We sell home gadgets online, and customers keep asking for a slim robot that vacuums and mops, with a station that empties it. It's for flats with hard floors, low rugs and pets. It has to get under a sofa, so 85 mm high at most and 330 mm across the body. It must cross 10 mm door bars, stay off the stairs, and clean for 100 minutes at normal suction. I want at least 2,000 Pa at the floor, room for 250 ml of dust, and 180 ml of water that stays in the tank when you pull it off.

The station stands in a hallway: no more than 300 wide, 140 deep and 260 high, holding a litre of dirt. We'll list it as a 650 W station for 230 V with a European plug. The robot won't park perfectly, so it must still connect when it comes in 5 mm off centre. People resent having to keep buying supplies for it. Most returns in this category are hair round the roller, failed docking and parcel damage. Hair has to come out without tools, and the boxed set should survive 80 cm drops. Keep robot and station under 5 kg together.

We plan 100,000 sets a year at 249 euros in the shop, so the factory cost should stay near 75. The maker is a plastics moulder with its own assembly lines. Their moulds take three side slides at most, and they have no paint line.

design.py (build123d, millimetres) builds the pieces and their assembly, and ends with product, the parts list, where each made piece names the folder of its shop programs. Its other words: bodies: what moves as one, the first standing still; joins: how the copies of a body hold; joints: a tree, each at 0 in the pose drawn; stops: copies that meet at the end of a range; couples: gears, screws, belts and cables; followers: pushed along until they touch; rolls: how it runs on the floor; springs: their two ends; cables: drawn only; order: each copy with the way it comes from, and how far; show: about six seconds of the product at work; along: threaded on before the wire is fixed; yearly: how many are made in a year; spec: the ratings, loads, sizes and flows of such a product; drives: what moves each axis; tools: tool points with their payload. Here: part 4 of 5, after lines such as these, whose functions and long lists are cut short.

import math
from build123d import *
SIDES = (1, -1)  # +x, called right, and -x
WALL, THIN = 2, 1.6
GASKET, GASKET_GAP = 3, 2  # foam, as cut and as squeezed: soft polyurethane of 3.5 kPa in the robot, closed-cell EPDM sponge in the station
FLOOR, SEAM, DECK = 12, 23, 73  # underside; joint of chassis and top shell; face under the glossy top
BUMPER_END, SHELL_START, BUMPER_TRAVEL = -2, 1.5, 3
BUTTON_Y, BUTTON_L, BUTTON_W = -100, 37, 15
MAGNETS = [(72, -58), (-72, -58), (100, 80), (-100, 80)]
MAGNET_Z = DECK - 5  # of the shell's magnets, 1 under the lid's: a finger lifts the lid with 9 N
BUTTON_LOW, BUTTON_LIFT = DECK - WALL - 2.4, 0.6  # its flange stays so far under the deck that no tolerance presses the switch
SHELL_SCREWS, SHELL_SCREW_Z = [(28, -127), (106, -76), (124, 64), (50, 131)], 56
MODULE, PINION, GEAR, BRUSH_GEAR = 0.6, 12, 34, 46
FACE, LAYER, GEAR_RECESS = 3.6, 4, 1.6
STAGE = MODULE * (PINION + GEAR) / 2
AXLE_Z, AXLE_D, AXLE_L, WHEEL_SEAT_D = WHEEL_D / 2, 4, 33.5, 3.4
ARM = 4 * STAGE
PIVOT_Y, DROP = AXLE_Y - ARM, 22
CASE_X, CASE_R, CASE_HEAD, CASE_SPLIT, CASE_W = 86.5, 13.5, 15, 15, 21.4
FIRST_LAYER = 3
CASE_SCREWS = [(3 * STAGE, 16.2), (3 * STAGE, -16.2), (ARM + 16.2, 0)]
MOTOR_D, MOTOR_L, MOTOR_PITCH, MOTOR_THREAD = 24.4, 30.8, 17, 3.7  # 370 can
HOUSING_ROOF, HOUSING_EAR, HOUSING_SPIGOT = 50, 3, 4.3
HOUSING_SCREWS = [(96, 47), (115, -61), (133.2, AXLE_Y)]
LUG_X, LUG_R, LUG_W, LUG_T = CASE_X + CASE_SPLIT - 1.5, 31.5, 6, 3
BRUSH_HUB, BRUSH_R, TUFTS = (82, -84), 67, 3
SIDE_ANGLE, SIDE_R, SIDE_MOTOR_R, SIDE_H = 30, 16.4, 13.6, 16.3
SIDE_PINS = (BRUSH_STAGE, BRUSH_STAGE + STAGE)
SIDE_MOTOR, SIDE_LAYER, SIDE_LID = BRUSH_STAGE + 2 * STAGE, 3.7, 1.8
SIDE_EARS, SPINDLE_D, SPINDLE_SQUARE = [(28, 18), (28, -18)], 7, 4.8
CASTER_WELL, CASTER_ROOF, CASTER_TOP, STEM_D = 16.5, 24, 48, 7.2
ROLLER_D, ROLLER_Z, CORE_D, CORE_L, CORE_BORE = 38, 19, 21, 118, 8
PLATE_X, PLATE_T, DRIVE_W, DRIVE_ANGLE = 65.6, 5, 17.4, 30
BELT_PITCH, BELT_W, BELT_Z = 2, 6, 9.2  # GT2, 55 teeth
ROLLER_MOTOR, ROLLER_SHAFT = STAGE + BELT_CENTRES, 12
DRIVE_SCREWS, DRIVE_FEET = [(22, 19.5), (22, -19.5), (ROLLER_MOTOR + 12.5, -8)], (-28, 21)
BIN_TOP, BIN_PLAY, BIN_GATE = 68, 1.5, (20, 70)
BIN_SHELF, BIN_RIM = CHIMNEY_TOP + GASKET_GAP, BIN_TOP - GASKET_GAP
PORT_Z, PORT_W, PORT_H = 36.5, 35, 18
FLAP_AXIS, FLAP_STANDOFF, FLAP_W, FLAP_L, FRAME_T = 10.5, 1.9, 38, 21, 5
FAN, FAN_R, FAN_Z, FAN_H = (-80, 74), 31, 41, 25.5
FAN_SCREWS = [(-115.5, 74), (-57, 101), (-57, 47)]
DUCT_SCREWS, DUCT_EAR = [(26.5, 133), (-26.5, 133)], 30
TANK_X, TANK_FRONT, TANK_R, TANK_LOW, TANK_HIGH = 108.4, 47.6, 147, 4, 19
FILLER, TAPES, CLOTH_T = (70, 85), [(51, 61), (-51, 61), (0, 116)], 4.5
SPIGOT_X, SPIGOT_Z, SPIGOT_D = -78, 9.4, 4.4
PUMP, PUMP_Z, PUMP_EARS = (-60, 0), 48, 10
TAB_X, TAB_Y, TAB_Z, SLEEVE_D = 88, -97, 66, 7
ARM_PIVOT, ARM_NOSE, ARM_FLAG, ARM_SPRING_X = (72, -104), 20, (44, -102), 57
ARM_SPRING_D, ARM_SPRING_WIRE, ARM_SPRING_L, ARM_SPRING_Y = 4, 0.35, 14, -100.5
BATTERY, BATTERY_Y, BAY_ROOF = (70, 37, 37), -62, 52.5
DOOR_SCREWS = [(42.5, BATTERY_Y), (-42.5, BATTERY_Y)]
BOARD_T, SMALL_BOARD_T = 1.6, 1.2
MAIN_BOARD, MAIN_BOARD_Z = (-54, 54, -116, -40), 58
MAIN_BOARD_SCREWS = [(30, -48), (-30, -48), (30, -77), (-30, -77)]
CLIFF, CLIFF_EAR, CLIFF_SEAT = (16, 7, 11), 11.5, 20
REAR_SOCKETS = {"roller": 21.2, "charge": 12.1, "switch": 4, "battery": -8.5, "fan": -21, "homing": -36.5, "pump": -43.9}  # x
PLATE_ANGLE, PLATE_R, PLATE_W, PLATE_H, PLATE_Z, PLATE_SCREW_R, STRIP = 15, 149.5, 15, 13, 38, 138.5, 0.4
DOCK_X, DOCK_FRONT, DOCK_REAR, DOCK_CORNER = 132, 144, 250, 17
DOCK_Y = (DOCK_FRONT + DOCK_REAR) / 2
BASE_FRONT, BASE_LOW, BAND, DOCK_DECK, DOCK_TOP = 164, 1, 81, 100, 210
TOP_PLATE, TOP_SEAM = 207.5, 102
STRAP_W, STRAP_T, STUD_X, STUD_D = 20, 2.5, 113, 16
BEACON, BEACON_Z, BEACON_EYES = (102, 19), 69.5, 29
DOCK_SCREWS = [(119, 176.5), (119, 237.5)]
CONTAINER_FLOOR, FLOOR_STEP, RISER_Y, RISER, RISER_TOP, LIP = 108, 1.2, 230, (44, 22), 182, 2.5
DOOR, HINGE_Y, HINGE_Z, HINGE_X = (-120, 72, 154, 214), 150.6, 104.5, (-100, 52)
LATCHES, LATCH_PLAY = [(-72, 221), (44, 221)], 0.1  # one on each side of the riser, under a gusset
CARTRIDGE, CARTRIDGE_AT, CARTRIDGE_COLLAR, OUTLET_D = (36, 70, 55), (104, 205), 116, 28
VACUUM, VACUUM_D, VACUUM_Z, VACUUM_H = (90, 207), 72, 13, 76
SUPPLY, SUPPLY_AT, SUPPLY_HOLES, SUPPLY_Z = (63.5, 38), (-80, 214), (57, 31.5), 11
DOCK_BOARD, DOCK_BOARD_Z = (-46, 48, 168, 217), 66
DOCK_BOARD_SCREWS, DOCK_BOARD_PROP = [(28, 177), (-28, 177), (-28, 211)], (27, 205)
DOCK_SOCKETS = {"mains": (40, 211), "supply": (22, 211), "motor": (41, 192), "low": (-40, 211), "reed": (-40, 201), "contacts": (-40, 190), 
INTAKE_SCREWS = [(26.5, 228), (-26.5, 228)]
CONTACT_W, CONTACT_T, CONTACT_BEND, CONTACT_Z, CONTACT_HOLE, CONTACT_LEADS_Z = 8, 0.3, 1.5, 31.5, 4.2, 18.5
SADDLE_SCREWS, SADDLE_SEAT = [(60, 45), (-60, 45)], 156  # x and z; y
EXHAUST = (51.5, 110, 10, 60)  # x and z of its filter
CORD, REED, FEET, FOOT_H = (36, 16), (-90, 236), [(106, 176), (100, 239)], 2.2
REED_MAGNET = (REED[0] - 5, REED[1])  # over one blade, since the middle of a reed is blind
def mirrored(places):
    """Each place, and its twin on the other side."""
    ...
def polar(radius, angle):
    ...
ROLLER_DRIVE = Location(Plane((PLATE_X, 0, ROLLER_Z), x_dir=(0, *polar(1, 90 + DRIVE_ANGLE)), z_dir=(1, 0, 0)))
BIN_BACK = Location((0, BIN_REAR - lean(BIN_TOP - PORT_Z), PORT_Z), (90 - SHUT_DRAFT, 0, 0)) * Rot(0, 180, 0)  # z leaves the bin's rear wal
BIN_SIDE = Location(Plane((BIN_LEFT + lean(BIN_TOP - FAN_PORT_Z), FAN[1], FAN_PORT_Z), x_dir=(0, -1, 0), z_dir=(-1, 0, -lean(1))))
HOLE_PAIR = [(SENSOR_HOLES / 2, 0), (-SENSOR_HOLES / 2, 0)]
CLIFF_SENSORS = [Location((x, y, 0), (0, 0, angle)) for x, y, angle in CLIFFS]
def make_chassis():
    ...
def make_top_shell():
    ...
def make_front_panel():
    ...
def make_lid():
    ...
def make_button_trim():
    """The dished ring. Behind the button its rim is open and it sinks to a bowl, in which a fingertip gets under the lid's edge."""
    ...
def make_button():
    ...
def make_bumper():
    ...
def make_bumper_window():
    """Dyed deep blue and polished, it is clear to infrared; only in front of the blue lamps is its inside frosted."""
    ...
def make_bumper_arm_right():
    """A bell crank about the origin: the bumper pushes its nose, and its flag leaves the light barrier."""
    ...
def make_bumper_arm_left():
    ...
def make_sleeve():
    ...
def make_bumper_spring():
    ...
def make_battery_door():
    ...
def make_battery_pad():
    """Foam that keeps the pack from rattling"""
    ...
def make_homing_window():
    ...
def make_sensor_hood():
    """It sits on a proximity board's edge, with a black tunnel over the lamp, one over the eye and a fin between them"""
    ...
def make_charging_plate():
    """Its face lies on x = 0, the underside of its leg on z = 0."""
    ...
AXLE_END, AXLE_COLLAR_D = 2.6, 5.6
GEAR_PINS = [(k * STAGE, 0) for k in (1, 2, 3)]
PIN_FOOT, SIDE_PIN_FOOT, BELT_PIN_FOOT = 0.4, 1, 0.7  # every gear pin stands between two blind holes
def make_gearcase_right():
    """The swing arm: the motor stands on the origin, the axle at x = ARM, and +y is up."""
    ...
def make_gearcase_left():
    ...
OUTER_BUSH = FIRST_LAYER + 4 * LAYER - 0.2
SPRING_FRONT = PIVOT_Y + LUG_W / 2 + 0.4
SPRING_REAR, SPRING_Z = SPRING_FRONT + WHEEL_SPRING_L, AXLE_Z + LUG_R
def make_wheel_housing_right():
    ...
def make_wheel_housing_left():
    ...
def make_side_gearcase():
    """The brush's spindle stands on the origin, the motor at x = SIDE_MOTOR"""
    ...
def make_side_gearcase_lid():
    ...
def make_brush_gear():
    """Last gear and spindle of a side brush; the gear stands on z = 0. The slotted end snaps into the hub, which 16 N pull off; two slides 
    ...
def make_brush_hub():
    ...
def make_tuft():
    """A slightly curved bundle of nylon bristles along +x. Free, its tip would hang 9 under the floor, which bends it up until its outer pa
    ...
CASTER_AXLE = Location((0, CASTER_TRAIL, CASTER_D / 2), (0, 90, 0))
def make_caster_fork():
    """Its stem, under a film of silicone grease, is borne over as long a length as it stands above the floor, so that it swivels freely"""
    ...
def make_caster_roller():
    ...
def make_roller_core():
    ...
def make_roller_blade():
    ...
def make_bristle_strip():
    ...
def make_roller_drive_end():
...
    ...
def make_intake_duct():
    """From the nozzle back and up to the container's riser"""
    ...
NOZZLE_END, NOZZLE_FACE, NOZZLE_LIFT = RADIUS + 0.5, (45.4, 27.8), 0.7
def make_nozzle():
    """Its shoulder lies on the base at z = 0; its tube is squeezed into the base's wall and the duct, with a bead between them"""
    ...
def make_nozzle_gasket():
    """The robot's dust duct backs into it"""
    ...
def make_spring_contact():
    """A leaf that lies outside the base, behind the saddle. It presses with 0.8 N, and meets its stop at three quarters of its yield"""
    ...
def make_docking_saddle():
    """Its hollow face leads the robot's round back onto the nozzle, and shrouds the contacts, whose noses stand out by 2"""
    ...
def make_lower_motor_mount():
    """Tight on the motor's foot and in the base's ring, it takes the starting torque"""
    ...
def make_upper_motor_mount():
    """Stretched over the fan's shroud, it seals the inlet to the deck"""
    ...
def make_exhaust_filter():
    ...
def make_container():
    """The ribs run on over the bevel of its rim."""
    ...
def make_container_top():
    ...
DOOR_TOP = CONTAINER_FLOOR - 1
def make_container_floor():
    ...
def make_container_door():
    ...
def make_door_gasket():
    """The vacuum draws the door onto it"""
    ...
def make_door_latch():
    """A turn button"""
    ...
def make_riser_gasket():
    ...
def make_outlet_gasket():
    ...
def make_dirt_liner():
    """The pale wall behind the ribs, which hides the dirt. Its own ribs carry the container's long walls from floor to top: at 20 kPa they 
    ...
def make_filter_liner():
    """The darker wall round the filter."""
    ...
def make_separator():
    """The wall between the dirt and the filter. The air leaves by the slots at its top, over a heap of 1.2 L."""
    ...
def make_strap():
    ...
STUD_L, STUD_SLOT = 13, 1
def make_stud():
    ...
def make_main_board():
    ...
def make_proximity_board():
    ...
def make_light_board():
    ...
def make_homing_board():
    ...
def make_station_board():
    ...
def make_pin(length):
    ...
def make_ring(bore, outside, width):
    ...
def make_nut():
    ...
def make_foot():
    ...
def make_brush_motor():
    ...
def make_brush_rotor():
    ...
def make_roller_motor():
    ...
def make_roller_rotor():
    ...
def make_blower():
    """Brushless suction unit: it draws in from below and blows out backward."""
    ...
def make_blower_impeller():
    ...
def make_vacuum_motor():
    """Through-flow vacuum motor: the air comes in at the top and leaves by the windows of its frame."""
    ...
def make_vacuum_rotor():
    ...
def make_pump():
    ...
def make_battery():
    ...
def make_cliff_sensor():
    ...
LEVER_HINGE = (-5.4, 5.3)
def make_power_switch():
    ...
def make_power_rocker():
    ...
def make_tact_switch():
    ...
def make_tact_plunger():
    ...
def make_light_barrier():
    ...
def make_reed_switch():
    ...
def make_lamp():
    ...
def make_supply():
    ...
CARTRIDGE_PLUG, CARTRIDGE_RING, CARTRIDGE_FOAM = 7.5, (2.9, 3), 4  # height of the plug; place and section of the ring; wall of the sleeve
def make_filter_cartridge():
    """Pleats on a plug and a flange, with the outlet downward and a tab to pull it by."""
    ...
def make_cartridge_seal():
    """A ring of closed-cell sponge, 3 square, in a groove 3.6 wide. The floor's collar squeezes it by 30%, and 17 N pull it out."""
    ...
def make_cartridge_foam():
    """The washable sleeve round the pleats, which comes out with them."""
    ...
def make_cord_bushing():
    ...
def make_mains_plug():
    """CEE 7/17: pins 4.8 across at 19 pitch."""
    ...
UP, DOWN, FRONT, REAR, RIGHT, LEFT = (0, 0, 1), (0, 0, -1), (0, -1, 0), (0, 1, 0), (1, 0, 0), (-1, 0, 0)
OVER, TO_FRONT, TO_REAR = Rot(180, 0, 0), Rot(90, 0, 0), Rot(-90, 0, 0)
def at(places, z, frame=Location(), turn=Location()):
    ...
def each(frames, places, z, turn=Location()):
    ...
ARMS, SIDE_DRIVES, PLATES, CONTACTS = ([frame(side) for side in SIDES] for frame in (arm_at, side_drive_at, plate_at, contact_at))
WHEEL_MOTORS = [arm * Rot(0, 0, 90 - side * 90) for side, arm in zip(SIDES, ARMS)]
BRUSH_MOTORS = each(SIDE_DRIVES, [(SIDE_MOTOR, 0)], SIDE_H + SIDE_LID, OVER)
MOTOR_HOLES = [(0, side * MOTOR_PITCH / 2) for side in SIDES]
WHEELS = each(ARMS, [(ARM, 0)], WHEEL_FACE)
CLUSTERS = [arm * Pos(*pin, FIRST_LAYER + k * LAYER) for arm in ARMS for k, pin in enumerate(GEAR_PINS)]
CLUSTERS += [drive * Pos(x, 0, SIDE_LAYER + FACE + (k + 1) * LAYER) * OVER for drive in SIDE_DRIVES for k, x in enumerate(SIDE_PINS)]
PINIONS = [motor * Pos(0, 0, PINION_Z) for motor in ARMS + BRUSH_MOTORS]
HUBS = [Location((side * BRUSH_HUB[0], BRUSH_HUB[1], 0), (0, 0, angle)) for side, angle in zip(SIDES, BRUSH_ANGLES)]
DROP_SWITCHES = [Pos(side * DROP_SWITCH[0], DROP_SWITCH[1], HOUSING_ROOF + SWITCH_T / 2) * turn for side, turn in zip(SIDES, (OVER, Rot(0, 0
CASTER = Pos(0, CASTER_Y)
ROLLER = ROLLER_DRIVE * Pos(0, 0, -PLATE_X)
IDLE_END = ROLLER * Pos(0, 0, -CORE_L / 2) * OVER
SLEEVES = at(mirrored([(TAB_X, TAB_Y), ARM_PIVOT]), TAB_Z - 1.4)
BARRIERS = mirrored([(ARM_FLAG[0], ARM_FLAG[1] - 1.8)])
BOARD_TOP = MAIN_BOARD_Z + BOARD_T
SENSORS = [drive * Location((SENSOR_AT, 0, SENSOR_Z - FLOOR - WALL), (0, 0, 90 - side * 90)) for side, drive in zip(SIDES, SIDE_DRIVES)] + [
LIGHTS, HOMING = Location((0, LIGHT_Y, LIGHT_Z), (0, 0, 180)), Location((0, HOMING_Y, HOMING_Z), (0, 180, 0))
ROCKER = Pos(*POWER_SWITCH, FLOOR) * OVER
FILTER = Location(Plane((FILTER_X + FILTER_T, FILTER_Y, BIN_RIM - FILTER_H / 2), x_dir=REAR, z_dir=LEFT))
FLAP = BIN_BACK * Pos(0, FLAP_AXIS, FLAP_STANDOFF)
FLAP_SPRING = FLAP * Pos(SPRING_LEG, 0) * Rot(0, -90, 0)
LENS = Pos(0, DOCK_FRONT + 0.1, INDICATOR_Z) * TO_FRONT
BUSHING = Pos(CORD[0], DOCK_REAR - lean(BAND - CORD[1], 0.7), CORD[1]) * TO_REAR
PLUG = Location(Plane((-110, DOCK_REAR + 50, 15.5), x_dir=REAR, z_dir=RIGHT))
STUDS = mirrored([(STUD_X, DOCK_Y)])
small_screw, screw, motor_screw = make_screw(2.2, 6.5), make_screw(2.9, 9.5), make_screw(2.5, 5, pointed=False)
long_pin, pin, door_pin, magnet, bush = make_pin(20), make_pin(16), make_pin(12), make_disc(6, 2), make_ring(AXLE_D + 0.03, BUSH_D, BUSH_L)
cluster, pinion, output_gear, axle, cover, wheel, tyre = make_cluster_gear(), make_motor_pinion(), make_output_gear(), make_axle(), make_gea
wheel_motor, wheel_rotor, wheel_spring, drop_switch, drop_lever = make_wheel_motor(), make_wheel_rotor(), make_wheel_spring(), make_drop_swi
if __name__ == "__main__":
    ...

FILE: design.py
    side_case, side_lid, brush_gear, hub, tuft, brush_motor, brush_rotor = make_side_gearcase(), make_side_gearcase_lid(), make_brush_gear(), make_brush_hub(), make_tuft(), make_brush_motor(), make_brush_rotor()
    blade, strip, sleeve, bumper_spring, barrier, sensor, cliff = make_roller_blade(), make_bristle_strip(), make_sleeve(), make_bumper_spring(), make_light_barrier(), make_proximity_board(), make_cliff_sensor()
    hood, latch, latch_washer = make_sensor_hood(), make_door_latch(), make_ring(2.7, 6, 0.5)
    plate, contact, tape, foot, stud, nut, stud_washer = make_charging_plate(), make_spring_contact(), make_fastening_tape(), make_foot(), make_stud(), make_nut(), make_ring(5.3, 10, 1)
    assembly = Compound(children=[
        Location() * make_chassis(),  # Chassis-1
        Location() * make_top_shell(),  # Top shell-1
        *[p * screw for p in at(mirrored(SHELL_SCREWS), SHELL_SCREW_Z - WALL, turn=OVER)],  # Shell screw
        Location() * make_front_panel(),  # Front panel-1
        Location() * make_lid(),  # Lid-1
        *[p * magnet for p in at(MAGNETS, MAGNET_Z) + at(MAGNETS, DECK - 2) + at([REED_MAGNET], DOCK_DECK + 2)],  # Magnet
        Location() * make_button_trim(),  # Button trim-1
        Location() * make_button(),  # Button-1
        Location() * make_homing_window(),  # Homing window-1
        Location() * make_bumper(),  # Bumper-1
        Location() * make_bumper_window(),  # Bumper window-1

        Pos(*ARM_PIVOT, TAB_Z) * make_bumper_arm_right(),  # Bumper arm right-1
        Pos(-ARM_PIVOT[0], ARM_PIVOT[1], TAB_Z) * make_bumper_arm_left(),  # Bumper arm left-1
        *[p * bumper_spring for p in at(mirrored([(ARM_SPRING_X, ARM_SPRING_Y)]), TAB_Z + 1, turn=TO_REAR)],  # Bumper spring
        *[p * sleeve for p in SLEEVES],  # Sleeve
        *[p * OVER * small_screw for p in SLEEVES],  # Sleeve screw
        ARMS[0] * make_gearcase_right(),  # Gearcase right-1
        ARMS[1] * make_gearcase_left(),  # Gearcase left-1
        *[p * cover for p in ARMS],  # Gearcase cover
        *[p * small_screw for p in each(ARMS, CASE_SCREWS, CASE_SPLIT + THIN)],  # Gearcase screw
        *[p * wheel_motor for p in WHEEL_MOTORS],  # Wheel motor
        *[p * wheel_rotor for p in WHEEL_MOTORS],  # Wheel rotor
        *[p * motor_screw for p in each(ARMS, MOTOR_HOLES, WALL) + each(BRUSH_MOTORS, MOTOR_HOLES, SIDE_LID) + at([(ROLLER_MOTOR, 8), (ROLLER_MOTOR, -8)], WALL, ROLLER_DRIVE)],  # Motor screw
        *[p * pinion for p in PINIONS],  # Motor pinion
        *[p * cluster for p in CLUSTERS],  # Cluster gear
        *[p * long_pin for p in each(ARMS, GEAR_PINS, PIN_FOOT)],  # Long gear pin
        *[p * output_gear for p in each(ARMS, [(ARM, 0)], FIRST_LAYER + 3 * LAYER)],  # Output gear
        *[p * axle for p in each(ARMS, [(ARM, 0)], AXLE_END)],  # Axle
        *[p * bush for p in each(ARMS, [(ARM, 0)], AXLE_END) + each(ARMS, [(ARM, 0)], OUTER_BUSH)],  # Bush
        *[p * wheel for p in WHEELS],  # Wheel
        *[p * tyre for p in WHEELS],  # Tyre
        Location() * make_wheel_housing_right(),  # Wheel housing right-1
        Location() * make_wheel_housing_left(),  # Wheel housing left-1
        *[p * screw for p in at(mirrored(HOUSING_SCREWS), AXLE_Z + HOUSING_EAR)],  # Housing screw
        *[p * wheel_spring for p in at(mirrored([(LUG_X, SPRING_FRONT)]), SPRING_Z, turn=TO_REAR)],  # Wheel spring
        *[p * drop_switch for p in DROP_SWITCHES],  # Drop switch
        *[p * drop_lever for p in DROP_SWITCHES],  # Drop switch lever
        *[p * side_case for p in SIDE_DRIVES],  # Side gearcase
        *[p * side_lid for p in SIDE_DRIVES],  # Side gearcase lid
        *[p * screw for p in each(SIDE_DRIVES, SIDE_EARS, SIDE_H + SIDE_LID)],  # Side drive screw
        *[p * pin for p in each(SIDE_DRIVES, [(x, 0) for x in SIDE_PINS], SIDE_PIN_FOOT) + at([(STAGE, 0)], BELT_PIN_FOOT, ROLLER_DRIVE)],  # Gear pin
        *[p * brush_motor for p in BRUSH_MOTORS],  # Brush motor
        *[p * brush_rotor for p in BRUSH_MOTORS],  # Brush rotor
        *[p * Pos(0, 0, SIDE_LAYER) * brush_gear for p in SIDE_DRIVES],  # Brush gear
        *[p * hub for p in HUBS],  # Brush hub
        *[p * Rot(0, 0, k * 360 / TUFTS) * tuft for p in HUBS for k in range(TUFTS)],  # Tuft
        CASTER * make_caster_fork(),  # Caster fork-1
        CASTER * CASTER_AXLE * make_caster_roller(),  # Caster roller-1
        CASTER * CASTER_AXLE * Pos(0, 0, -9) * make_pin(18),  # Caster pin-1
        CASTER * Pos(0, 0, CASTER_TOP + 0.3) * make_ring(3.2, 9, 0.8),  # Caster washer-1
        CASTER * Pos(0, 0, CASTER_TOP + 1.1) * screw,  # Caster screw-1
        ROLLER * make_roller_core(),  # Roller core-1
        *[ROLLER * Rot(0, 0, angle) * blade for angle in (0, 180)],  # Roller blade
        *[ROLLER * Rot(0, 0, angle) * strip for angle in (90, 270)],  # Bristle strip
        ROLLER * Pos(0, 0, CORE_L / 2) * make_roller_drive_end(),  # Roller drive end-1
        IDLE_END * make_roller_idle_end(),  # Roller idle end-1
        IDLE_END * Pos(0, 0, 4.5) * make_ring(4, 9, 4),  # Idle bearing-1
        IDLE_END * Pos(0, 0, 3.5) * make_end_cap(),  # End cap-1
        ROLLER_DRIVE * make_roller_drive_plate(),  # Roller drive plate-1
        ROLLER_DRIVE * make_roller_drive_cover(),  # Roller drive cover-1
        *[p * small_screw for p in at(DRIVE_SCREWS, PLATE_T + THIN, ROLLER_DRIVE)],  # Drive cover screw
        *[p * screw for p in at([(PLATE_X + 4, y) for y in DRIVE_FEET], FLOOR, turn=OVER)],  # Drive foot screw
        ROLLER_DRIVE * Pos(0, 0, BEARING_SEAT) * make_ring(12, 18, 4),  # Drive bearing-1
        ROLLER_DRIVE * Pos(0, 0, ROLLER_GEAR_Z) * make_roller_gear(),  # Roller gear-1
        ROLLER_DRIVE * Pos(STAGE, 0, BELT_Z) * make_belt_wheel(),  # Belt wheel-1
        ROLLER_DRIVE * Pos(STAGE, 0, BELT_Z + 0.15) * make_drive_belt(),  # Belt-1
        ROLLER_DRIVE * Pos(ROLLER_MOTOR, 0, BELT_Z) * make_motor_pulley(),  # Motor pulley-1
        ROLLER_DRIVE * Pos(ROLLER_MOTOR, 0) * make_roller_motor(),  # Roller motor-1
        ROLLER_DRIVE * Pos(ROLLER_MOTOR, 0) * make_roller_rotor(),  # Roller rotor-1
        Location() * make_roller_guard(),  # Roller guard-1
        Location() * make_scraper(),  # Scraper-1
        Location() * make_bin(),  # Bin-1
        Location() * make_bin_lid(),  # Bin lid-1
        Pos(0, 0, BIN_TOP - GASKET) * make_bin_lid_gasket(),  # Bin lid gasket-1
        FILTER * make_filter_frame(),  # Filter frame-1
        FILTER * Pos(0, 0, 1.4) * make_filter_mesh(),  # Filter mesh-1
        FILTER * Pos(0, 0, 1.9) * make_filter_foam(),  # Filter foam-1
        FILTER * Pos(0, 0, 4.9) * make_pleated_filter(),  # Pleated filter-1
        FILTER * make_filter_seal(),  # Filter seal-1
        Pos(0, 0, BIN_SHELF - GASKET) * make_inlet_gasket(),  # Inlet gasket-1
        BIN_SIDE * make_fan_port_gasket(),  # Fan port gasket-1
        BIN_BACK * make_flap_frame(),  # Flap frame-1
        BIN_BACK * Pos(0, 0, FRAME_T) * make_dust_port_gasket(),  # Dust port gasket-1
        FLAP * make_dust_flap(),  # Dust flap-1
        FLAP * Pos(0, 0, -FLAP_STANDOFF) * make_flap_seal(),  # Flap seal-1
        FLAP_SPRING * make_flap_spring(),  # Flap spring-1
        Location() * make_dust_duct(),  # Dust duct-1
        *[p * small_screw for p in at(DUCT_SCREWS, DUCT_EAR + 1.8)],  # Duct screw
        Location() * make_fan_duct(),  # Fan duct-1
        Pos(*FAN, FAN_Z - GASKET_GAP) * make_fan_gasket(),  # Fan gasket-1
        Pos(*FAN, FAN_Z) * make_blower(),  # Blower-1
        Pos(*FAN, FAN_Z) * make_blower_impeller(),  # Blower impeller-1
        *[p * screw for p in at(FAN_SCREWS, FAN_Z + WALL)],  # Blower screw
        Location() * make_tank(),  # Tank-1
        Location() * make_tank_lid(),  # Tank lid-1
        Pos(*FILLER, TANK_HIGH + THIN - 3.4) * make_tank_cap(),  # Tank cap-1
        Pos(SPIGOT_X, TANK_FRONT + 0.1, SPIGOT_Z) * TO_FRONT * make_tank_valve(),  # Tank valve-1
        Location() * make_manifold(),  # Manifold-1
        Pos(*PUMP, PUMP_Z) * make_pump(),  # Pump-1
        *[p * small_screw for p in at([(PUMP[0] + side * PUMP_EARS, PUMP[1]) for side in SIDES], PUMP_Z + THIN)],  # Pump screw
        Location() * make_suction_hose(),  # Suction hose-1
        Location() * make_delivery_hose(),  # Delivery hose-1
        Location() * make_mop_cloth(),  # Mop cloth-1
        *[p * tape for p in at(TAPES, TANK_LOW - 0.5)],  # Hook tape
        *[p * tape for p in at(TAPES, TANK_LOW - 1)],  # Loop tape
        Pos(0, BATTERY_Y, FLOOR + WALL) * make_battery(),  # Battery-1
        Pos(0, BATTERY_Y - 3, BAY_ROOF - 2) * make_battery_pad(),  # Battery pad-1
        Pos(0, BATTERY_Y, FLOOR) * make_battery_door(),  # Battery door-1
        *[p * small_screw for p in at(DOOR_SCREWS, FLOOR, turn=OVER)],  # Battery door screw
        Pos(0, 0, MAIN_BOARD_Z) * make_main_board(),  # Main board-1
        *[p * small_screw for p in at(MAIN_BOARD_SCREWS, BOARD_TOP)],  # Main board screw
        Pos(0, BUTTON_Y, BOARD_TOP) * make_tact_switch(),  # Start switch-1
        Pos(0, BUTTON_Y, BOARD_TOP) * make_tact_plunger(),  # Start switch plunger-1
        *[p * barrier for p in at(BARRIERS, BOARD_TOP)],  # Light barrier
        *[p * sensor for p in SENSORS],  # Proximity board
        *[p * hood for p in SENSORS],  # Sensor hood
        LIGHTS * make_light_board(),  # Light board-1
        HOMING * make_homing_board(),  # Homing board-1
        *[p * small_screw for p in each([*SENSORS, LIGHTS, HOMING], HOLE_PAIR, SMALL_BOARD_T)],  # Sensor screw
        *[p * cliff for p in CLIFF_SENSORS],  # Cliff sensor
        *[p * small_screw for p in each(CLIFF_SENSORS, [(CLIFF_EAR, 0)], CLIFF_SEAT + THIN)],  # Cliff sensor screw
        ROCKER * make_power_switch(),  # Power switch-1
        ROCKER * make_power_rocker(),  # Power rocker-1
        *[p * plate for p in each(PLATES, [(PLATE_R, 0)], PLATE_Z)],  # Charging plate
        *[p * small_screw for p in each(PLATES, [(PLATE_SCREW_R, 0)], PLATE_Z + STRIP) + each(CONTACTS, [(CONTACT_HOLE, 0)], CONTACT_T)],  # Terminal screw
        Location() * make_station_base(),  # Station base-1
        Location() * make_station_deck(),  # Station deck-1
        *[p * screw for p in at(mirrored(DOCK_SCREWS), BAND - 6 - WALL, turn=OVER)],  # Deck screw
        *[p * foot for p in at(mirrored(FEET), 0)],  # Foot
        Location() * make_intake_duct(),  # Intake duct-1
        *[p * small_screw for p in at(INTAKE_SCREWS, INTAKE_Z + THIN)],  # Intake screw
        Pos(0, BASE_FRONT + 0.4, PORT_Z) * TO_FRONT * make_nozzle(),  # Nozzle-1
        Pos(0, NOZZLE_END, PORT_Z) * TO_FRONT * make_nozzle_gasket(),  # Nozzle gasket-1
        *[p * contact for p in CONTACTS],  # Spring contact
        Location() * make_docking_saddle(),  # Docking saddle-1
        *[p * screw for p in at(SADDLE_SCREWS, SADDLE_SEAT - WALL, Location(FACING_REAR), OVER)],  # Saddle screw
        Pos(0, BASE_FRONT + 1.1, BEACON_Z) * TO_FRONT * make_beacon_window(),  # Beacon window-1
        LENS * make_indicator_lens(),  # Indicator lens-1
        LENS * Pos(0, 0, -8.5) * make_lamp(),  # Indicator lamp-1
        Pos(*VACUUM, VACUUM_Z) * make_vacuum_motor(),  # Vacuum motor-1
        Pos(*VACUUM, VACUUM_Z) * make_vacuum_rotor(),  # Vacuum rotor-1
        Pos(*VACUUM, BASE_LOW + WALL) * make_lower_motor_mount(),  # Lower motor mount-1
        Pos(*VACUUM, VACUUM_Z + VACUUM_H) * make_upper_motor_mount(),  # Upper motor mount-1
        Pos(sum(EXHAUST[:2]) / 2, DOCK_REAR - 2.4, sum(EXHAUST[2:]) / 2) * TO_FRONT * make_exhaust_filter(),  # Exhaust filter-1
        Pos(*SUPPLY_AT, SUPPLY_Z) * make_supply(),  # Power supply-1
        Pos(0, 0, DOCK_BOARD_Z) * make_station_board(),  # Station board-1
        *[p * small_screw for p in at(SUPPLY_SCREWS, SUPPLY_Z + BOARD_T) + at(DOCK_BOARD_SCREWS, DOCK_BOARD_Z + BOARD_T)],  # Station board screw
        BUSHING * make_cord_bushing(),  # Cord bushing-1
        PLUG * make_mains_plug(),  # Mains plug-1
        Pos(*REED, DOCK_DECK - WALL) * make_reed_switch(),  # Reed switch-1
        Pos(0, RISER_Y, DOCK_DECK) * make_riser_gasket(),  # Riser gasket-1
        Pos(*CARTRIDGE_AT, DOCK_DECK) * make_outlet_gasket(),  # Outlet gasket-1
        Location() * make_container(),  # Container-1
        Location() * make_container_top(),  # Container top-1
        Location() * make_container_floor(),  # Container floor-1
        Location() * make_dirt_liner(),  # Dirt liner-1
        Location() * make_filter_liner(),  # Filter liner-1
        Location() * make_separator(),  # Separator-1
        Pos(*CARTRIDGE_AT, CONTAINER_FLOOR) * make_filter_cartridge(),  # Filter cartridge-1
        Pos(*CARTRIDGE_AT, CONTAINER_FLOOR + CARTRIDGE_RING[0]) * make_cartridge_seal(),  # Cartridge seal-1
        Pos(*CARTRIDGE_AT, CONTAINER_FLOOR + CARTRIDGE_PLUG) * make_cartridge_foam(),  # Cartridge foam-1
        Location() * make_container_door(),  # Container door-1
        Pos(0, 0, DOOR_TOP) * make_door_gasket(),  # Door gasket-1
        *[Pos(x, HINGE_Y, HINGE_Z) * Rot(0, 90, 0) * door_pin for x in (HINGE_X[0] - 4, HINGE_X[1] - 8)],  # Door pin
        *[p * latch for p in at(LATCHES, DOOR_TOP - WALL)],  # Door latch
        *[p * latch_washer for p in at(LATCHES, DOOR_TOP - 4.5)],  # Latch washer
        *[p * small_screw for p in at(LATCHES, DOOR_TOP - 4.5, turn=OVER)],  # Latch screw
        Pos(0, DOCK_Y, TOP_PLATE) * make_strap(),  # Strap-1
        *[p * stud for p in at(STUDS, TOP_PLATE + STRAP_T)],  # Stud
        *[p * stud_washer for p in at(STUDS, TOP_PLATE - WALL - 1)],  # Stud washer
        *[p * nut for p in at(STUDS, TOP_PLATE - WALL - 1, turn=OVER)],  # Stud nut
    ])


# ---------------------------------------------------------------- the product

BLACK, GLOSS, GREY, WHITE, SMOKE = "#2a2a2c plastic", "#08080a plastic", "#8a8c8e plastic", "#e6e4dc plastic", "#303030 clear"
MADE = [
    ("ABS", BLACK, ["Chassis", "Top shell", "Wheel housing right", "Wheel housing left", "Roller drive cover", "Dust duct", "Fan duct", "Manifold", "Sensor hood", "Docking saddle"]),
    ("ABS", GREY, ["Roller guard", "Filter frame", "Flap frame", "Roller drive end", "Separator", "Bin lid", "Dust flap", "Container floor", "Container door", "Filter liner"]),
    ("ABS", "#c4c4c4 plastic", ["Container top", "Dirt liner"]),
    ("ABS", "chrome", ["Button", "Button trim"]),
    ("ABS", "#9aa0a6 clear", ["Bin", "Tank", "Tank lid"]),  # these and the container are of the clear grade, MABS
    ("ABS V0", BLACK, ["Battery door", "Station base", "Station deck", "Intake duct"]),
    ("PC-ABS", "#2e2f31 plastic", ["Bumper"]),
    ("PC", GLOSS, ["Front panel", "Lid", "Homing window", "Beacon window"]),
    ("acrylic", "#1c3e68 translucent plastic", ["Bumper window"]),
    ("ABS", SMOKE, ["Container"]),
    ("PC", "clear", ["Indicator lens"]),
    ("PA6-GF30", BLACK, ["Gearcase right", "Gearcase left", "Gearcase cover", "Side gearcase", "Side gearcase lid", "Roller drive plate"]),
    ("PA6", BLACK, ["Brush hub", "Wheel", "Caster roller"]),
    ("acetal (POM)", WHITE, ["Motor pinion", "Cluster gear", "Output gear", "Brush gear", "Roller gear", "Belt wheel", "Motor pulley", "Sleeve", "Bumper arm right", "Bumper arm left"]),
    ("acetal (POM)", BLACK, ["Caster fork", "Roller idle end", "End cap", "Door latch"]),
    ("PP", GREY, ["Roller core"]),
    ("TPU", "black rubber", ["Tyre"]),
    ("TPE", "grey rubber", ["Roller blade", "Scraper", "Nozzle"]),
    ("silicone", "grey rubber", ["Tank cap", "Riser gasket", "Outlet gasket"]),
    ("rubber EPDM", "black rubber", ["Lower motor mount", "Upper motor mount", "Flap seal"]),
    ("foam", "black foam", ["Filter foam", "Inlet gasket", "Fan port gasket", "Dust port gasket", "Fan gasket", "Battery pad", "Exhaust filter", "Door gasket", "Bin lid gasket", "Nozzle gasket"]),
    ("fabric", "#8e9298 fabric", ["Mop cloth"]),
    ("leather", "#b49383 leather", ["Strap"]),
    ("cold-heading steel C10C", "nickel", ["Axle"]),
    ("cold-heading steel C10C", "chrome", ["Stud"]),
    ("spring steel", "steel", ["Wheel spring", "Bumper spring", "Flap spring"]),
    ("brass C260", "nickel", ["Charging plate"]),
    ("phosphor bronze", "nickel", ["Spring contact"]),
    ("FR4", "green", ["Main board", "Proximity board", "Light board", "Homing board", "Station board"]),
]
STANDARD = {
    "TAPPING 2.9x9.5": ["Shell screw", "Housing screw", "Side drive screw", "Caster screw", "Drive foot screw", "Blower screw", "Deck screw", "Saddle screw"],
    "TAPPING 2.2x6.5": ["Sleeve screw", "Gearcase screw", "Drive cover screw", "Duct screw", "Pump screw", "Battery door screw", "Main board screw", "Sensor screw",
                        "Cliff sensor screw", "Terminal screw", "Intake screw", "Station board screw", "Latch screw"],
    "ISO7045 M2.5x5": ["Motor screw"],  # with a thread-locking patch
    "ISO2338 2x20": ["Long gear pin"], "ISO2338 2x16": ["Gear pin"],
    "ISO7089 M2.5": ["Latch washer"], "ISO7089 M5": ["Stud washer"], "ISO7040 M5": ["Stud nut"], "BEARING 684": ["Idle bearing"], "MAGNET 6x2": ["Magnet"], "LED 3": ["Indicator lamp"],
}
UNITS = [  # as sold: material, finish, and the grams of each part
    ("370 DC motor 12 V 5800 rpm 0.003 N m with Hall encoder and knurled shaft", "steel", "zinc steel", {"Wheel motor": 40, "Wheel rotor": 16}),
    ("RF-500 DC motor 12 V 4900 rpm 0.0012 N m with knurled shaft", "steel", "zinc steel", {"Brush motor": 33, "Brush rotor": 12}),
    ("385 DC motor 12 V 9500 rpm 0.008 N m with knurled shaft", "steel", "zinc steel", {"Roller motor": 52, "Roller rotor": 23}),
    ("brushless blower motor 14.4 V 25 W 22000 rpm 2500 Pa with driver and speed signal", "PBT-GF30", BLACK, {"Blower": 85, "Blower impeller": 30}),
    ("through-flow vacuum motor 230 V 650 W 30000 rpm with thermal cut-out, class II", "steel", "zinc steel", {"Vacuum motor": 480, "Vacuum rotor": 240}),
    ("diaphragm water pump 3.3 V 0.6 W 40 ml/min", "PP", WHITE, {"Pump": 16}),
    ("lithium-ion pack 14.4 V 2.6 Ah, four 18650 cells, with protection board, thermistor and keyed socket", "PVC", "#2b5fa8 plastic", {"Battery": 195}),
    ("open-frame power supply 230 V to 19 V 1 A 19 W with fuse, class II", "FR4", "green", {"Power supply": 55}),
    ("infrared cliff sensor 3.3 V in its housing", "PC", BLACK, {"Cliff sensor": 2}),
    ("slotted light barrier 3 mm gap, PCB", "PC", BLACK, {"Light barrier": 0.2}),
    ("reed switch in a flat housing, 0.5 A, normally open", "ABS", BLACK, {"Reed switch": 1}),
    ("lever microswitch 12.8 x 6.5 x 5.8, 3 A", "PBT-GF30", BLACK, {"Drop switch": 0.7, "Drop switch lever": 0.1}),
    ("rectangular rocker switch 15 x 10.5, cut-out 13.5 x 8.5, 1-pole, 3 A", "PA6", BLACK, {"Power switch": 1.5, "Power rocker": 0.4}),
    ("tactile switch 6 x 6 x 5, surface mount, 1.6 N", "PA6", BLACK, {"Start switch": 0.25, "Start switch plunger": 0.05}),
    ("sintered bronze bush 4 x 8 x 4", "sintered bronze", "bronze", {"Bush": 1}),
    ("ball bearing 6701-2RS 12 x 18 x 4", "bearing steel 100Cr6", "steel", {"Drive bearing": 3}),
    ("hinge pin 2 x 18, knurled at one end", "stainless 304", "steel", {"Caster pin": 0.45}),
    ("hinge pin 2 x 12, knurled at one end", "stainless 304", "steel", {"Door pin": 0.3}),
    ("large washer ISO7093 M3, 9 x 0.8, zinc steel", "mild steel", "zinc steel", {"Caster washer": 0.35}),
    ("silicone cross-slit valve with retaining lip, for a 6.6 hole", "silicone", "grey rubber", {"Tank valve": 0.2}),
    ("timing belt GT2-6-110", "rubber", "black rubber", {"Belt": 0.9}),
    ("nylon bristle tuft, fused at the root", "PA6", "#1a1a1a plastic", {"Tuft": 0.3}),
    ("nylon strip brush on a T back", "PA6", "#1a1a1a plastic", {"Bristle strip": 1.6}),
    ("woven nylon filter mesh", "fabric", WHITE, {"Filter mesh": 0.3}),
    ("pleated filter E11", "nonwoven", WHITE, {"Pleated filter": 5}),
    ("pleated filter cartridge E11 with foam sleeve and sponge sealing ring", "PP", WHITE, {"Filter cartridge": 26}),
    ("pleated filter cartridge E11 with foam sleeve and sponge sealing ring", "foam", "black foam", {"Cartridge seal": 0.3, "Cartridge foam": 1}),
    ("self-adhesive foam sealing tape 10 x 3", "foam", "black foam", {"Filter seal": 0.2}),
    ("hook-and-loop tape 25 wide", "fabric", "#1a1a1a fabric", {"Hook tape": 0.7, "Loop tape": 0.7}),
    ("self-adhesive rubber foot 8 x 2.2", "rubber", "black rubber", {"Foot": 0.1}),
    ("snap-in strain relief grommet and clamp for a 6 mm cord", "PA6", BLACK, {"Cord bushing": 1.2}),
    ("moulded mains plug CEE 7/17 with its cord, 2 x 0.75 mm2, 2 m", "PVC", BLACK, {"Mains plug": 145}),
    ("silicone hose 3 x 5, 55 long", "silicone", "white rubber", {"Suction hose": 0.8}),
    ("silicone hose 3 x 5, 52 long", "silicone", "white rubber", {"Delivery hose": 0.8}),
]
pieces = {name: {"folder": name.lower().replace(" ", "_"), "material": material, "finish": finish} for material, finish, names in MADE for name in names}
pieces |= {name: {"bought": bought} for bought, names in STANDARD.items() for name in names}
pieces |= {name: {"bought": bought, "material": material, "finish": finish, "grams": grams} for bought, material, finish, parts in UNITS for name, grams in parts.items()}
for name in ("Belt", "Tuft", "Bristle strip", "Spring contact", "Flap spring"):
    pieces[name]["flexible"] = True
for name in ("Suction hose", "Delivery hose"):
    pieces[name] |= {"flexible": True, "tube": 5}
for name, pitch in (("Wheel motor", MOTOR_PITCH), ("Brush motor", MOTOR_PITCH), ("Roller motor", 16)):
    pieces[name]["threads"] = [{"male": False, "d": 2.5, "pitch": 0.45, "from": [0, side * pitch / 2, 0], "to": [0, side * pitch / 2, -MOTOR_THREAD]} for side in SIDES]
pieces["Stud"]["threads"] = [{"male": True, "d": 5, "pitch": 0.8, "from": [0, 0, -STUD_L], "to": [0, 0, -3]}]


def named(name, *numbers):
    return [f"{name}-{n}" for n in numbers]


def ones(*names):
    return [f"{name}-1" for name in names]


def point(frame, x=0, y=0, z=0):
    return [round(v, 3) for v in (frame * Pos(x, y, z)).position]


def hinge(name, on, frame, axis=None, **more):
    """A hinge about the z of a frame; its body has the same name."""
    return {"name": name, "type": "hinge", "on": on, "moves": name, "at": point(frame), "axis": axis or [round(v, 5) for v in frame.z_axis.direction], **more}


def slide(name, on, axis, travel, **more):
    return {"name": name, "type": "slide", "on": on, "moves": name, "axis": axis, "range": [0, travel], **more}


def mesh(follows, drive, pinion, gear, teeth=GEAR):
    return {"follows": follows, "drive": drive, "ratio": -teeth / PINION, "between": [pinion, gear]}


def put(copies, way=UP, travel=80, **more):
    return {"put": [copies] if isinstance(copies, str) else copies, "from": way, "travel": travel, **more}


def group(name, first, *steps):
    return {"group": name, "steps": [{"put": [first]}, *steps]}


bodies = {
    "robot": ["Chassis-1"],
    "lid": ["Lid-1", *named("Magnet", 5, 6, 7, 8)],
    "button": ["Button-1"],
    "start switch": ["Start switch plunger-1"],
    "power switch": ["Power rocker-1"],
    "bumper": ones("Bumper", "Bumper window"),
    "caster": ones("Caster fork", "Caster pin", "Caster screw", "Caster washer"),
    "caster roller": ["Caster roller-1"],
    "roller": [*ones("Roller core", "Roller drive end", "Roller idle end", "Roller gear"), *named("Roller blade", 1, 2), *named("Bristle strip", 1, 2)],
    "belt wheel": ["Belt wheel-1"],
    "roller rotor": ones("Roller rotor", "Motor pulley"),
    "blower": ["Blower impeller-1"],
    "bin": ones("Bin", "Bin lid", "Bin lid gasket", "Filter frame", "Filter mesh", "Filter foam", "Pleated filter", "Filter seal", "Inlet gasket", "Fan port gasket", "Flap frame", "Dust port gasket", "Flap spring"),
    "flap": ones("Dust flap", "Flap seal"),
    "station": [*ones("Station base", "Station deck", "Intake duct", "Nozzle", "Nozzle gasket", "Docking saddle", "Beacon window", "Indicator lens", "Indicator lamp", "Vacuum motor", "Lower motor mount", "Upper motor mount", "Exhaust filter",
                      "Power supply", "Station board", "Cord bushing", "Mains plug", "Reed switch", "Riser gasket", "Outlet gasket"),
                *named("Deck screw", 1, 2, 3, 4), *named("Foot", 1, 2, 3, 4), *named("Intake screw", 1, 2), *named("Saddle screw", 1, 2), *named("Spring contact", 1, 2), *named("Terminal screw", 3, 4), *named("Station board screw", *range(1, 8))],
    "station fan": ["Vacuum rotor-1"],
    "container": [*ones("Container", "Container top", "Container floor", "Dirt liner", "Filter liner", "Separator", "Filter cartridge", "Cartridge seal", "Cartridge foam", "Strap"), *named("Latch screw", 1, 2), *named("Latch washer", 1, 2), "Magnet-9",
                  *named("Door pin", 1, 2), *named("Stud", 1, 2), *named("Stud washer", 1, 2), *named("Stud nut", 1, 2)],
    "door": ones("Container door", "Door gasket"),
    "latch": ["Door latch-1"],
    "second latch": ["Door latch-2"],
}
joins = [
    *[[f"{a}-1", f"{b}-1", "glue"] for a, b in (
        ("Front panel", "Top shell"), ("Button trim", "Top shell"), ("Homing window", "Top shell"), ("Bumper window", "Bumper"), ("Scraper", "Roller guard"), ("Inlet gasket", "Bin"), ("Fan port gasket", "Bin"),
        ("Dust port gasket", "Flap frame"), ("Flap seal", "Dust flap"), ("Fan gasket", "Fan duct"), ("Bin lid gasket", "Bin lid"), ("Nozzle gasket", "Nozzle"), ("Battery pad", "Chassis"), ("Beacon window", "Station base"),
        ("Indicator lens", "Station deck"), ("Indicator lamp", "Indicator lens"), ("Reed switch", "Station deck"), ("Filter seal", "Filter frame"), ("Door gasket", "Container door"), ("Exhaust filter", "Station base"))],
    # Ultrasonic welds, ABS to ABS, each on an energy director; the tall inner walls, which no horn reaches, are solvent-cemented
    *[[f"{a}-1", f"{b}-1", "weld"] for a, b in (("Flap frame", "Bin"), ("Tank lid", "Tank"), ("Manifold", "Chassis"), ("Container top", "Container"), ("Container floor", "Container"))],
    *[[f"{a}-1", f"{b}-1", "glue"] for a, b in (("Dirt liner", "Container floor"), ("Filter liner", "Container floor"), ("Separator", "Container floor"), ("Separator", "Dirt liner"))],
    *[[f"{a}-1", f"{b}-1", "press"] for a, b in (
        ("Caster pin", "Caster fork"), ("Roller drive end", "Roller core"), ("Roller idle end", "Roller core"), ("Idle bearing", "End cap"), ("Drive bearing", "Roller drive plate"), ("Motor pulley", "Roller rotor"), ("Tank cap", "Tank lid"),
        ("Tank valve", "Tank"), ("Nozzle", "Station base"), ("Cartridge seal", "Container floor"), ("Riser gasket", "Intake duct"), ("Outlet gasket", "Station deck"),
        ("Upper motor mount", "Vacuum motor"), ("Lower motor mount", "Vacuum motor"), ("Lower motor mount", "Station base"),
        ("Suction hose", "Pump"), ("Suction hose", "Chassis"), ("Delivery hose", "Pump"), ("Delivery hose", "Chassis"))],
    # Guard, bin lid and tank come off their ramped catches by hand; they are listed as joins and not as joints
    *[[f"{a}-1", f"{b}-1", "snap"] for a, b in (("Roller guard", "Chassis"), ("Bin lid", "Bin"), ("Tank lid", "Chassis"), ("Power switch", "Chassis"), ("Cord bushing", "Station base"))],
    *[[copy, "Main board-1", "solder"] for copy in ("Start switch-1", *named("Light barrier", 1, 2))],
    *[[f"Magnet-{n}", seat, "glue"] for n, seat in enumerate(ones(*["Top shell"] * 4, *["Lid"] * 4, "Container floor"), 1)],
    *[[copy, "Station base-1", "glue"] for copy in named("Foot", 1, 2, 3, 4)],
    *[[copy, "Container floor-1", "press"] for copy in named("Door pin", 1, 2)],
    *[[copy, "Tank-1", "glue"] for copy in named("Hook tape", 1, 2, 3)],
    *[[copy, "Mop cloth-1", "sew"] for copy in named("Loop tape", 1, 2, 3)],
    *[[f"Sensor hood-{n}", f"Proximity board-{n}", "glue"] for n in (1, 2, 3, 4)],
    ["Gear pin-5", "Roller drive plate-1", "press"],
]

joints = [
    slide("station", "robot", REAR, 300, loose=True),
    slide("lid", "robot", UP, 80, loose=True),  # four pairs of magnets hold it down
    slide("bin", "robot", UP, 70, loose=True, after={"lid": 80}),
    slide("container", "station", UP, 90, loose=True),
    slide("bumper", "robot", REAR, BUMPER_TRAVEL),  # struck at one side, it also yaws by a degree in its slots
    slide("button", "robot", DOWN, 0.25, range=[-BUTTON_LIFT, 0.25]),
    slide("start switch", "robot", DOWN, 0.25),
    hinge("power switch", "robot", ROCKER * Pos(0, 0, 0.75) * TO_REAR, range=[0, 22], holds_by=ones("Power rocker", "Power switch")),
    hinge("caster", "robot", CASTER * Pos(0, 0, CASTER_ROOF)),
    hinge("caster roller", "caster", CASTER * CASTER_AXLE),
    hinge("roller", "robot", ROLLER),
    hinge("belt wheel", "robot", ROLLER_DRIVE * Pos(STAGE, 0, BELT_Z)),
    hinge("roller rotor", "robot", ROLLER_DRIVE * Pos(ROLLER_MOTOR, 0)),
    hinge("blower", "robot", Pos(*FAN, FAN_Z + 17)),
    hinge("flap", "bin", FLAP * Rot(0, -90, 0), range=[0, 70]),
    hinge("station fan", "station", Pos(*VACUUM, VACUUM_Z + VACUUM_H / 2)),
    hinge("latch", "container", Pos(*LATCHES[0], DOOR_TOP - 3), holds_by=ones("Door latch", "Container door")),
    hinge("second latch", "container", Pos(*LATCHES[1], DOOR_TOP - 3), holds_by=["Door latch-2", "Container door-1"]),
    hinge("door", "container", Pos(0, HINGE_Y, HINGE_Z), LEFT, range=[0, 125], after={"container": 90, "latch": 90, "second latch": 90}, holds_by=ones("Door latch", "Container door")),
]
stops = [{"joint": "bumper", "at": at_, "between": ones("Bumper", "Sleeve")} for at_ in (0, BUMPER_TRAVEL)]
couples = [
    mesh("belt wheel", "roller", "Belt wheel-1", "Roller gear-1"),
    {"follows": "roller rotor", "drive": "belt wheel", "between": ones("Motor pulley", "Belt wheel"), "belt": "Belt-1"},
]
followers = [{"joint": "start switch", "between": ones("Start switch plunger", "Button"), "toward": -1}]
springs = [{"copy": "Flap spring-1", **{end: [body, point(FLAP_SPRING * Rot(0, 0, angle), FLAP_COIL_R, way * FLAP_LEG, z)] for end, body, (angle, z, way) in zip(("from", "to"), ("bin", "flap"), FLAP_LEGS)}}]
drives = [
    {"joint": "roller", "by": ones("Roller motor", "Roller rotor"), "rated": 0.05, "peak": 0.25, "speed": 7300},
    {"joint": "blower", "by": ones("Blower", "Blower impeller"), "rated": 0.008, "peak": 0.02, "speed": 132000},
    {"joint": "station fan", "by": ones("Vacuum motor", "Vacuum rotor"), "rated": 0.13, "peak": 0.4, "speed": 180000},
]
# The leads are laid and plugged before top shell and deck go on, whose own leads have service loops of 100 and more; the order leaves them out
order = [{"put": ["Chassis-1"]}, put(named("Cliff sensor", 1, 2, 3)), put(named("Cliff sensor screw", 1, 2, 3))]
order += [group(f"sensor {n}", f"Proximity board-{n}", put(f"Sensor hood-{n}", [round(v, 4) for v in frame.y_axis.direction], 20)) for n, frame in enumerate(SENSORS, 1)]

for k, (side, hand) in enumerate(zip(SIDES, ("right", "left"))):
    n, out, inward, arm, case, housing = k + 1, (side, 0, 0), (-side, 0, 0), f"{hand} arm", f"Gearcase {hand}-1", f"Wheel housing {hand}-1"
    gears, pins, case_screws = (named(name, 3 * k + 1, 3 * k + 2, 3 * k + 3) for name in ("Cluster gear", "Long gear pin", "Gearcase screw"))
    motor_screws, side_screws = named("Motor screw", 2 * k + 1, 2 * k + 2), named("Motor screw", 2 * k + 5, 2 * k + 6)

    # Wheel: four stages of 34 to 12, 64 to 1
    bodies[arm] = [case, f"Gearcase cover-{n}", f"Wheel motor-{n}", *named("Bush", n, n + 2), *pins, *case_screws, *motor_screws]
    train = [f"{hand} wheel rotor", *[f"{hand} wheel gear {g}" for g in (1, 2, 3)], f"{hand} wheel"]
    members = [[f"Motor pinion-{n}", f"Wheel rotor-{n}"], *[[gear] for gear in gears], [f"{name}-{n}" for name in ("Output gear", "Axle", "Wheel", "Tyre")]]
    bodies |= dict(zip(train, members))
    joints += [hinge(arm, "robot", ARMS[k], LEFT, range=[0, DROP], lifted=True), *[hinge(name, arm, ARMS[k] * Pos(g * STAGE, 0, CASE_SPLIT), RIGHT) for g, name in enumerate(train)]]
    couples += [mesh(train[g], train[g + 1], members[g][0], members[g + 1][0]) for g in (3, 2, 1, 0)]
    stops += [{"joint": arm, "at": angle, "between": [case, housing]} for angle in (0, DROP)]
    springs.append({"copy": f"Wheel spring-{n}", "from": [arm, [side * LUG_X, SPRING_FRONT, SPRING_Z]], "to": ["robot", [side * LUG_X, SPRING_REAR, SPRING_Z]]})
    drives.append({"joint": train[-1], "by": [f"Wheel motor-{n}", f"Wheel rotor-{n}"], "rated": 0.125, "peak": 0.28, "speed": 540})
    joins += [[a, b, "press"] for a, b in (*[(pin_, case) for pin_ in pins], (f"Bush-{n}", case), (f"Bush-{n + 2}", f"Gearcase cover-{n}"), members[0], (f"Output gear-{n}", f"Axle-{n}"), (f"Wheel-{n}", f"Axle-{n}"))]
    joins.append([f"Tyre-{n}", f"Wheel-{n}", "overmould"])
    bodies[f"{hand} drop switch"] = [f"Drop switch lever-{n}"]
    joints.append(hinge(f"{hand} drop switch", "robot", DROP_SWITCHES[k] * Pos(*LEVER_HINGE) * OVER, range=[0, 10.5]))
    followers.append({"joint": f"{hand} drop switch", "between": [f"Drop switch lever-{n}", case], "toward": -1})
    order += [
        group(f"{hand} axle", f"Axle-{n}", put(f"Output gear-{n}", out)),
        group(f"{hand} cover", f"Gearcase cover-{n}", put(f"Bush-{n + 2}", inward)),
        group(f"{hand} tyre", f"Wheel-{n}", {"put": [f"Tyre-{n}"], "in_place": "poured"}),  # injected round the wheel
        group(arm, case, put([f"Bush-{n}", *pins], out), put([f"Wheel motor-{n}", f"Wheel rotor-{n}"], inward), put(motor_screws, out), put(f"Motor pinion-{n}", out), *[put(gear, out) for gear in gears],
              put(f"@{hand} axle", out), put(f"@{hand} cover", out), put(case_screws, out), put(f"@{hand} tyre", out)),
        put(f"@{arm}"), put(housing), put(named("Housing screw", n, n + 2, n + 4)), put([f"Drop switch-{n}", f"Drop switch lever-{n}"]), put(f"Wheel spring-{n}"),
    ]

    # Side brush: 46 to 12 and two stages of 34 to 12, 31 to 1
    gears, pins, tufts = named("Cluster gear", 2 * k + 7, 2 * k + 8), named("Gear pin", 2 * k + 1, 2 * k + 2), named("Tuft", 3 * k + 1, 3 * k + 2, 3 * k + 3)
    train = [f"{hand} brush", f"{hand} brush gear 1", f"{hand} brush gear 2", f"{hand} brush rotor"]
    members = [[f"Brush gear-{n}", f"Brush hub-{n}", *tufts], *[[gear] for gear in gears], [f"Motor pinion-{n + 2}", f"Brush rotor-{n}"]]
    bodies |= dict(zip(train, members))
    joints += [hinge(name, "robot", SIDE_DRIVES[k] * Pos(x, 0, SIDE_H / 2)) for name, x in zip(train, (0, *SIDE_PINS, SIDE_MOTOR))]
    couples += [mesh(train[g + 1], train[g], members[g + 1][0], members[g][0], teeth) for g, teeth in enumerate((BRUSH_GEAR, GEAR, GEAR))]
    drives.append({"joint": train[0], "by": [f"Brush motor-{n}", f"Brush rotor-{n}"], "rated": 0.027, "peak": 0.12, "speed": 950})
    joins += [[*members[-1], "press"], [f"Brush hub-{n}", f"Brush gear-{n}", "snap"], *[[pin_, f"Side gearcase-{n}", "press"] for pin_ in pins], *[[tuft_, f"Brush hub-{n}", "glue"] for tuft_ in tufts]]  # polyamide hot melt
    order += [
        group(f"{hand} side lid", f"Side gearcase lid-{n}", put([f"Brush motor-{n}", f"Brush rotor-{n}"]), put(side_screws, DOWN), put(f"Motor pinion-{n + 2}", DOWN)),
        group(f"{hand} side drive", f"Side gearcase-{n}", put(pins), put(f"Brush gear-{n}"), *[put(gear) for gear in gears], put(f"@{hand} side lid")),
        put(f"@{hand} side drive"), put(named("Side drive screw", 2 * k + 1, 2 * k + 2)), put(f"@sensor {n}"), put(named("Sensor screw", 2 * k + 1, 2 * k + 2)),
        group(f"{hand} brush", f"Brush hub-{n}", put(tufts, DOWN)),
    ]

    # Bumper arm
    bodies[f"{hand} bumper arm"] = [f"Bumper arm {hand}-1"]
    joints.append(hinge(f"{hand} bumper arm", "robot", Pos(side * ARM_PIVOT[0], ARM_PIVOT[1], TAB_Z + 1), (0, 0, -side), range=[0, 5.5]))
    followers.append({"joint": f"{hand} bumper arm", "between": [f"Bumper arm {hand}-1", "Bumper-1"], "toward": -1})
    springs.append({"copy": f"Bumper spring-{n}", "from": [f"{hand} bumper arm", [side * ARM_SPRING_X, ARM_SPRING_Y, TAB_Z + 1]], "to": ["robot", [side * ARM_SPRING_X, ARM_SPRING_Y + ARM_SPRING_L, TAB_Z + 1]]})

order += [
    put(ones("Power switch", "Power rocker"), DOWN), put("Manifold-1", DOWN),
    group("caster", "Caster fork-1", put("Caster roller-1", DOWN), put("Caster pin-1", RIGHT)),
    put("@caster", DOWN), put("Caster washer-1"), put("Caster screw-1"), put("Light board-1"), put(named("Sensor screw", 9, 10)),
    group("roller drive", "Roller drive plate-1", put(["Drive bearing-1", "Gear pin-5"], RIGHT), put(ones("Roller motor", "Roller rotor"), LEFT), put(named("Motor screw", 9, 10), RIGHT), put("Roller gear-1", RIGHT),
          put("Motor pulley-1", RIGHT), put("Belt wheel-1", RIGHT), put("Belt-1", RIGHT), put("Roller drive cover-1", RIGHT), put(named("Drive cover screw", 1, 2, 3), RIGHT)),
    put("@roller drive"), put(named("Drive foot screw", 1, 2), DOWN),
    put("Fan duct-1"), put("Fan gasket-1"), put(ones("Blower", "Blower impeller")), put(named("Blower screw", 1, 2, 3)),
    put(ones("Dust duct", "Pump")), put([*named("Duct screw", 1, 2), *named("Pump screw", 1, 2)]), {"put": ones("Suction hose", "Delivery hose"), "in_place": "threaded"},
    put(named("Charging plate", 1, 2)), put(named("Terminal screw", 1, 2)),
    group("main board", "Main board-1", put(ones("Start switch", "Start switch plunger")), put(named("Light barrier", 1, 2))),
    put("@main board"), put(named("Main board screw", 1, 2, 3, 4)),
    group("bumper", "Bumper-1", put("Bumper window-1", FRONT, 160)),
    group("top", "Top shell-1", put(["Button trim-1", *named("Magnet", 1, 2, 3, 4)]), put("Front panel-1"), put("Homing window-1", REAR), put(ones("Button", "Homing board"), DOWN), put("@sensor 3", DOWN), put("@sensor 4", DOWN),
          put(named("Sensor screw", 5, 6, 7, 8, 11, 12), DOWN), put(ones("Bumper arm right", "Bumper arm left"), DOWN),
          {"put": ["@bumper"], "path": [[0, -1.2, 0], [0, 0, -2.3], [0, -160, 0]], "aside": {copy: [0, 0, -1] for copy in ones("Bumper arm right", "Bumper arm left")}},
          put(named("Bumper spring", 1, 2), DOWN), put(named("Sleeve", 1, 2, 3, 4), DOWN), put(named("Sleeve screw", 1, 2, 3, 4), DOWN)),
    put("@top"), put(named("Shell screw", *range(1, 9)), DOWN),
    put("Battery pad-1", DOWN), put("Battery-1", DOWN), put("Battery door-1", DOWN), put(named("Battery door screw", 1, 2), DOWN),
    group("end cap", "End cap-1", put("Idle bearing-1", RIGHT)),
    group("roller", "Roller core-1", put([*named("Roller blade", 1, 2), *named("Bristle strip", 1, 2)], RIGHT, 130), put("Roller drive end-1", RIGHT), put("Roller idle end-1", LEFT), put("@end cap", LEFT)),
    {"put": ["@roller"], "path": [[-5, 0, 0], [0, 0, -60]]},
    group("guard", "Roller guard-1", put("Scraper-1", DOWN)),
    put("@guard", DOWN), put("@right brush", DOWN), put("@left brush", DOWN),
    group("cloth", "Mop cloth-1", put(named("Loop tape", 1, 2, 3))),
    group("tank", "Tank-1", put("Tank lid-1"), put("Tank cap-1"), put("Tank valve-1", FRONT), put(named("Hook tape", 1, 2, 3), DOWN), put("@cloth", DOWN)),
    put("@tank", REAR, 130),
    group("filter", "Filter frame-1", *[put(copy, LEFT) for copy in ones("Filter mesh", "Filter foam", "Pleated filter")], put("Filter seal-1", DOWN)),
    group("flap", "Dust flap-1", put("Flap seal-1", FRONT), put("Flap spring-1", LEFT)),
    group("bin lid", "Bin lid-1", put("Bin lid gasket-1", DOWN)),
    group("bin", "Bin-1", put("@flap", REAR), put("Flap frame-1", REAR), put("Dust port gasket-1", REAR), put("Fan port gasket-1", LEFT), put("Inlet gasket-1", DOWN), put("@filter"), put("@bin lid")),
    put("@bin"),
    group("lid", "Lid-1", put(named("Magnet", 5, 6, 7, 8), DOWN)),
    put("@lid"),
    group("lens", "Indicator lens-1", put("Indicator lamp-1", REAR)),
    group("deck", "Station deck-1", put("@lens", REAR, 20), put("Reed switch-1", DOWN), put("Outlet gasket-1")),
    group("station", "Station base-1", put(named("Foot", 1, 2, 3, 4), DOWN), put("Beacon window-1", FRONT),
          put(named("Spring contact", 1, 2), FRONT), put(named("Terminal screw", 3, 4), FRONT),
          put(ones("Intake duct", "Power supply", "Exhaust filter", "Lower motor mount"), travel=110), put([*named("Intake screw", 1, 2), *named("Station board screw", 1, 2, 3, 4)]), put("Nozzle-1", FRONT), put("Nozzle gasket-1", FRONT),
          put("Docking saddle-1", FRONT), put(named("Saddle screw", 1, 2), FRONT),
          put("Station board-1"), put(named("Station board screw", 5, 6, 7)), put(ones("Vacuum motor", "Vacuum rotor"), travel=110), put("Upper motor mount-1"), put("Cord bushing-1", REAR), put("Mains plug-1"),
          put("@deck"), put(named("Deck screw", 1, 2, 3, 4), DOWN), put("Riser gasket-1")),
    put("@station", REAR),
    group("strap", "Container top-1", put("Strap-1"), put(named("Stud", 1, 2)), put(named("Stud washer", 1, 2), DOWN), put(named("Stud nut", 1, 2), DOWN)),
    group("door", "Container door-1", put("Door gasket-1")),
    group("container floor", "Container floor-1", put("Separator-1"), put("Filter liner-1", travel=110), put("Dirt liner-1", travel=110), put(["@door"], DOWN), put("Door pin-1", LEFT), put("Door pin-2", RIGHT, 100),
          put([*named("Door latch", 1, 2), "Magnet-9"], DOWN), put(named("Latch washer", 1, 2), DOWN), put(named("Latch screw", 1, 2), DOWN), put(ones("Filter cartridge", "Cartridge seal", "Cartridge foam"), DOWN)),
    group("container", "Container-1", put("@strap", DOWN, 150), put("@container floor", DOWN, 120)),
    put("@container"),
]


def lead(d, colour, *points, body="robot", last=None):
    """A lead through points, each passed in the line of its neighbours; its end may lie on another body."""
    ends = [points[0], *points, points[-1]]
    ways = [(Vector(b) - Vector(a)).normalized() for a, b in zip(ends, ends[2:])]
    on = [body] * (len(points) - 1) + [last or body]
    return {"d": d, "finish": f"{colour} plastic", "through": [[name, [round(v, 2) for v in p], [round(v, 3) for v in way]] for name, p, way in zip(on, points, ways)]}


SOCKET_Z, DOCK_SOCKET_Z = BOARD_TOP + 2.4, DOCK_BOARD_Z + BOARD_T + 7
PACK_LOOP = [(-8.5, -29.5, 59), (-8, -26.5, 48), (-6, -26.5, 33), (-4, -32, 26), (-2, -37.5, 33), (0, -37.5, 49), (0, -39, 54.6), (0, -43.5, 56.2), (0, -49.5, 55), (0, -54, 51)]  # lets the pack come out to be unplugged
LAMP_LOOP = [(9, 179, 86), (0, 194, 91), (-20, 200, 92), (-34, 188, 92), (-29, 173, 91), (-14, 169, 90), (-4, 167, 90)]  # these two let the deck rise 110
REED_LOOP = [(-50, 198, 87), (-75, 183, 89), (-103, 186, 90), (-111, 207, 91), (-93, 219, 92), (-74, 223, 93), (-73, 234, 95)]


def service_loop(x, y, radius, z0, z1, turns=2):
    """Spare lead, coiled from its front toward +x."""
    steps = 6 * turns
    return [(x + dx, y + dy, z0 + (z1 - z0) * k / steps) for k in range(steps + 1) for dx, dy in [polar(radius, 60 * k - 90)]]


def rear_socket(name, aside=0):
    return [(REAR_SOCKETS[name] + aside, MAIN_BOARD[3] + out, SOCKET_Z) for out in (-2, 2)]


def dock_socket(name, aside=0, behind=0):
    x, y = DOCK_SOCKETS[name]
    return [(x + aside, y + behind, DOCK_SOCKET_Z + up) for up in (0, 4)]


# Robot. VBAT: 14.4 V, 3.1 A running and 6.5 A with every motor stalled, from the pack through a 7 A fuse and a 12 A transistor, whose gate the power switch works with 0.15 mA.
# 19 V, 1 A: the charging plates, to the charger. 3.3 V, 1 A: a step-down converter, fed through a diode each from VBAT and from the plates, so a flat pack is charged too.
# The 12 V motors are pulsed down from VBAT. Wheel motors, limited to 0.4 A: a DRV8870 bridge each, which also brakes; with their Hall encoders (3.3 V), on the "wheel" sockets.
# Drop switches: 3.3 V inputs on the "drop" sockets; a dropped wheel stops all motors.
# Brush motors (0.5 A peak), roller motor (3 A peak) and pump (3.3 V, 0.2 A): low-side transistors with freewheel diodes, on the "brush", "roller" and "pump" sockets;
# shunts report a stalled brush or roller, which the controller then switches off.
# Blower, 1.7 A at full suction: VBAT, with speed setting and speed signal, on the "fan" socket. Cliff, proximity, light and homing boards: 3.3 V, a socket each. Button and light barriers: on the main board.
# Station, class II. 230 V, 3 A, in double-insulated leads: cord, fuse, relay, vacuum motor with its cut-out. 19 V, 1 A: the supply, to the station board and through its switch
# to the spring contacts. 5 V: a regulator on 19 V, for controller, beacon, lamp and reed switch. The relay closes only with robot and container in place.
# Pump, charging plates and spring contacts have three-way plugs with an empty middle, which fit no other socket of their board.
cables = []
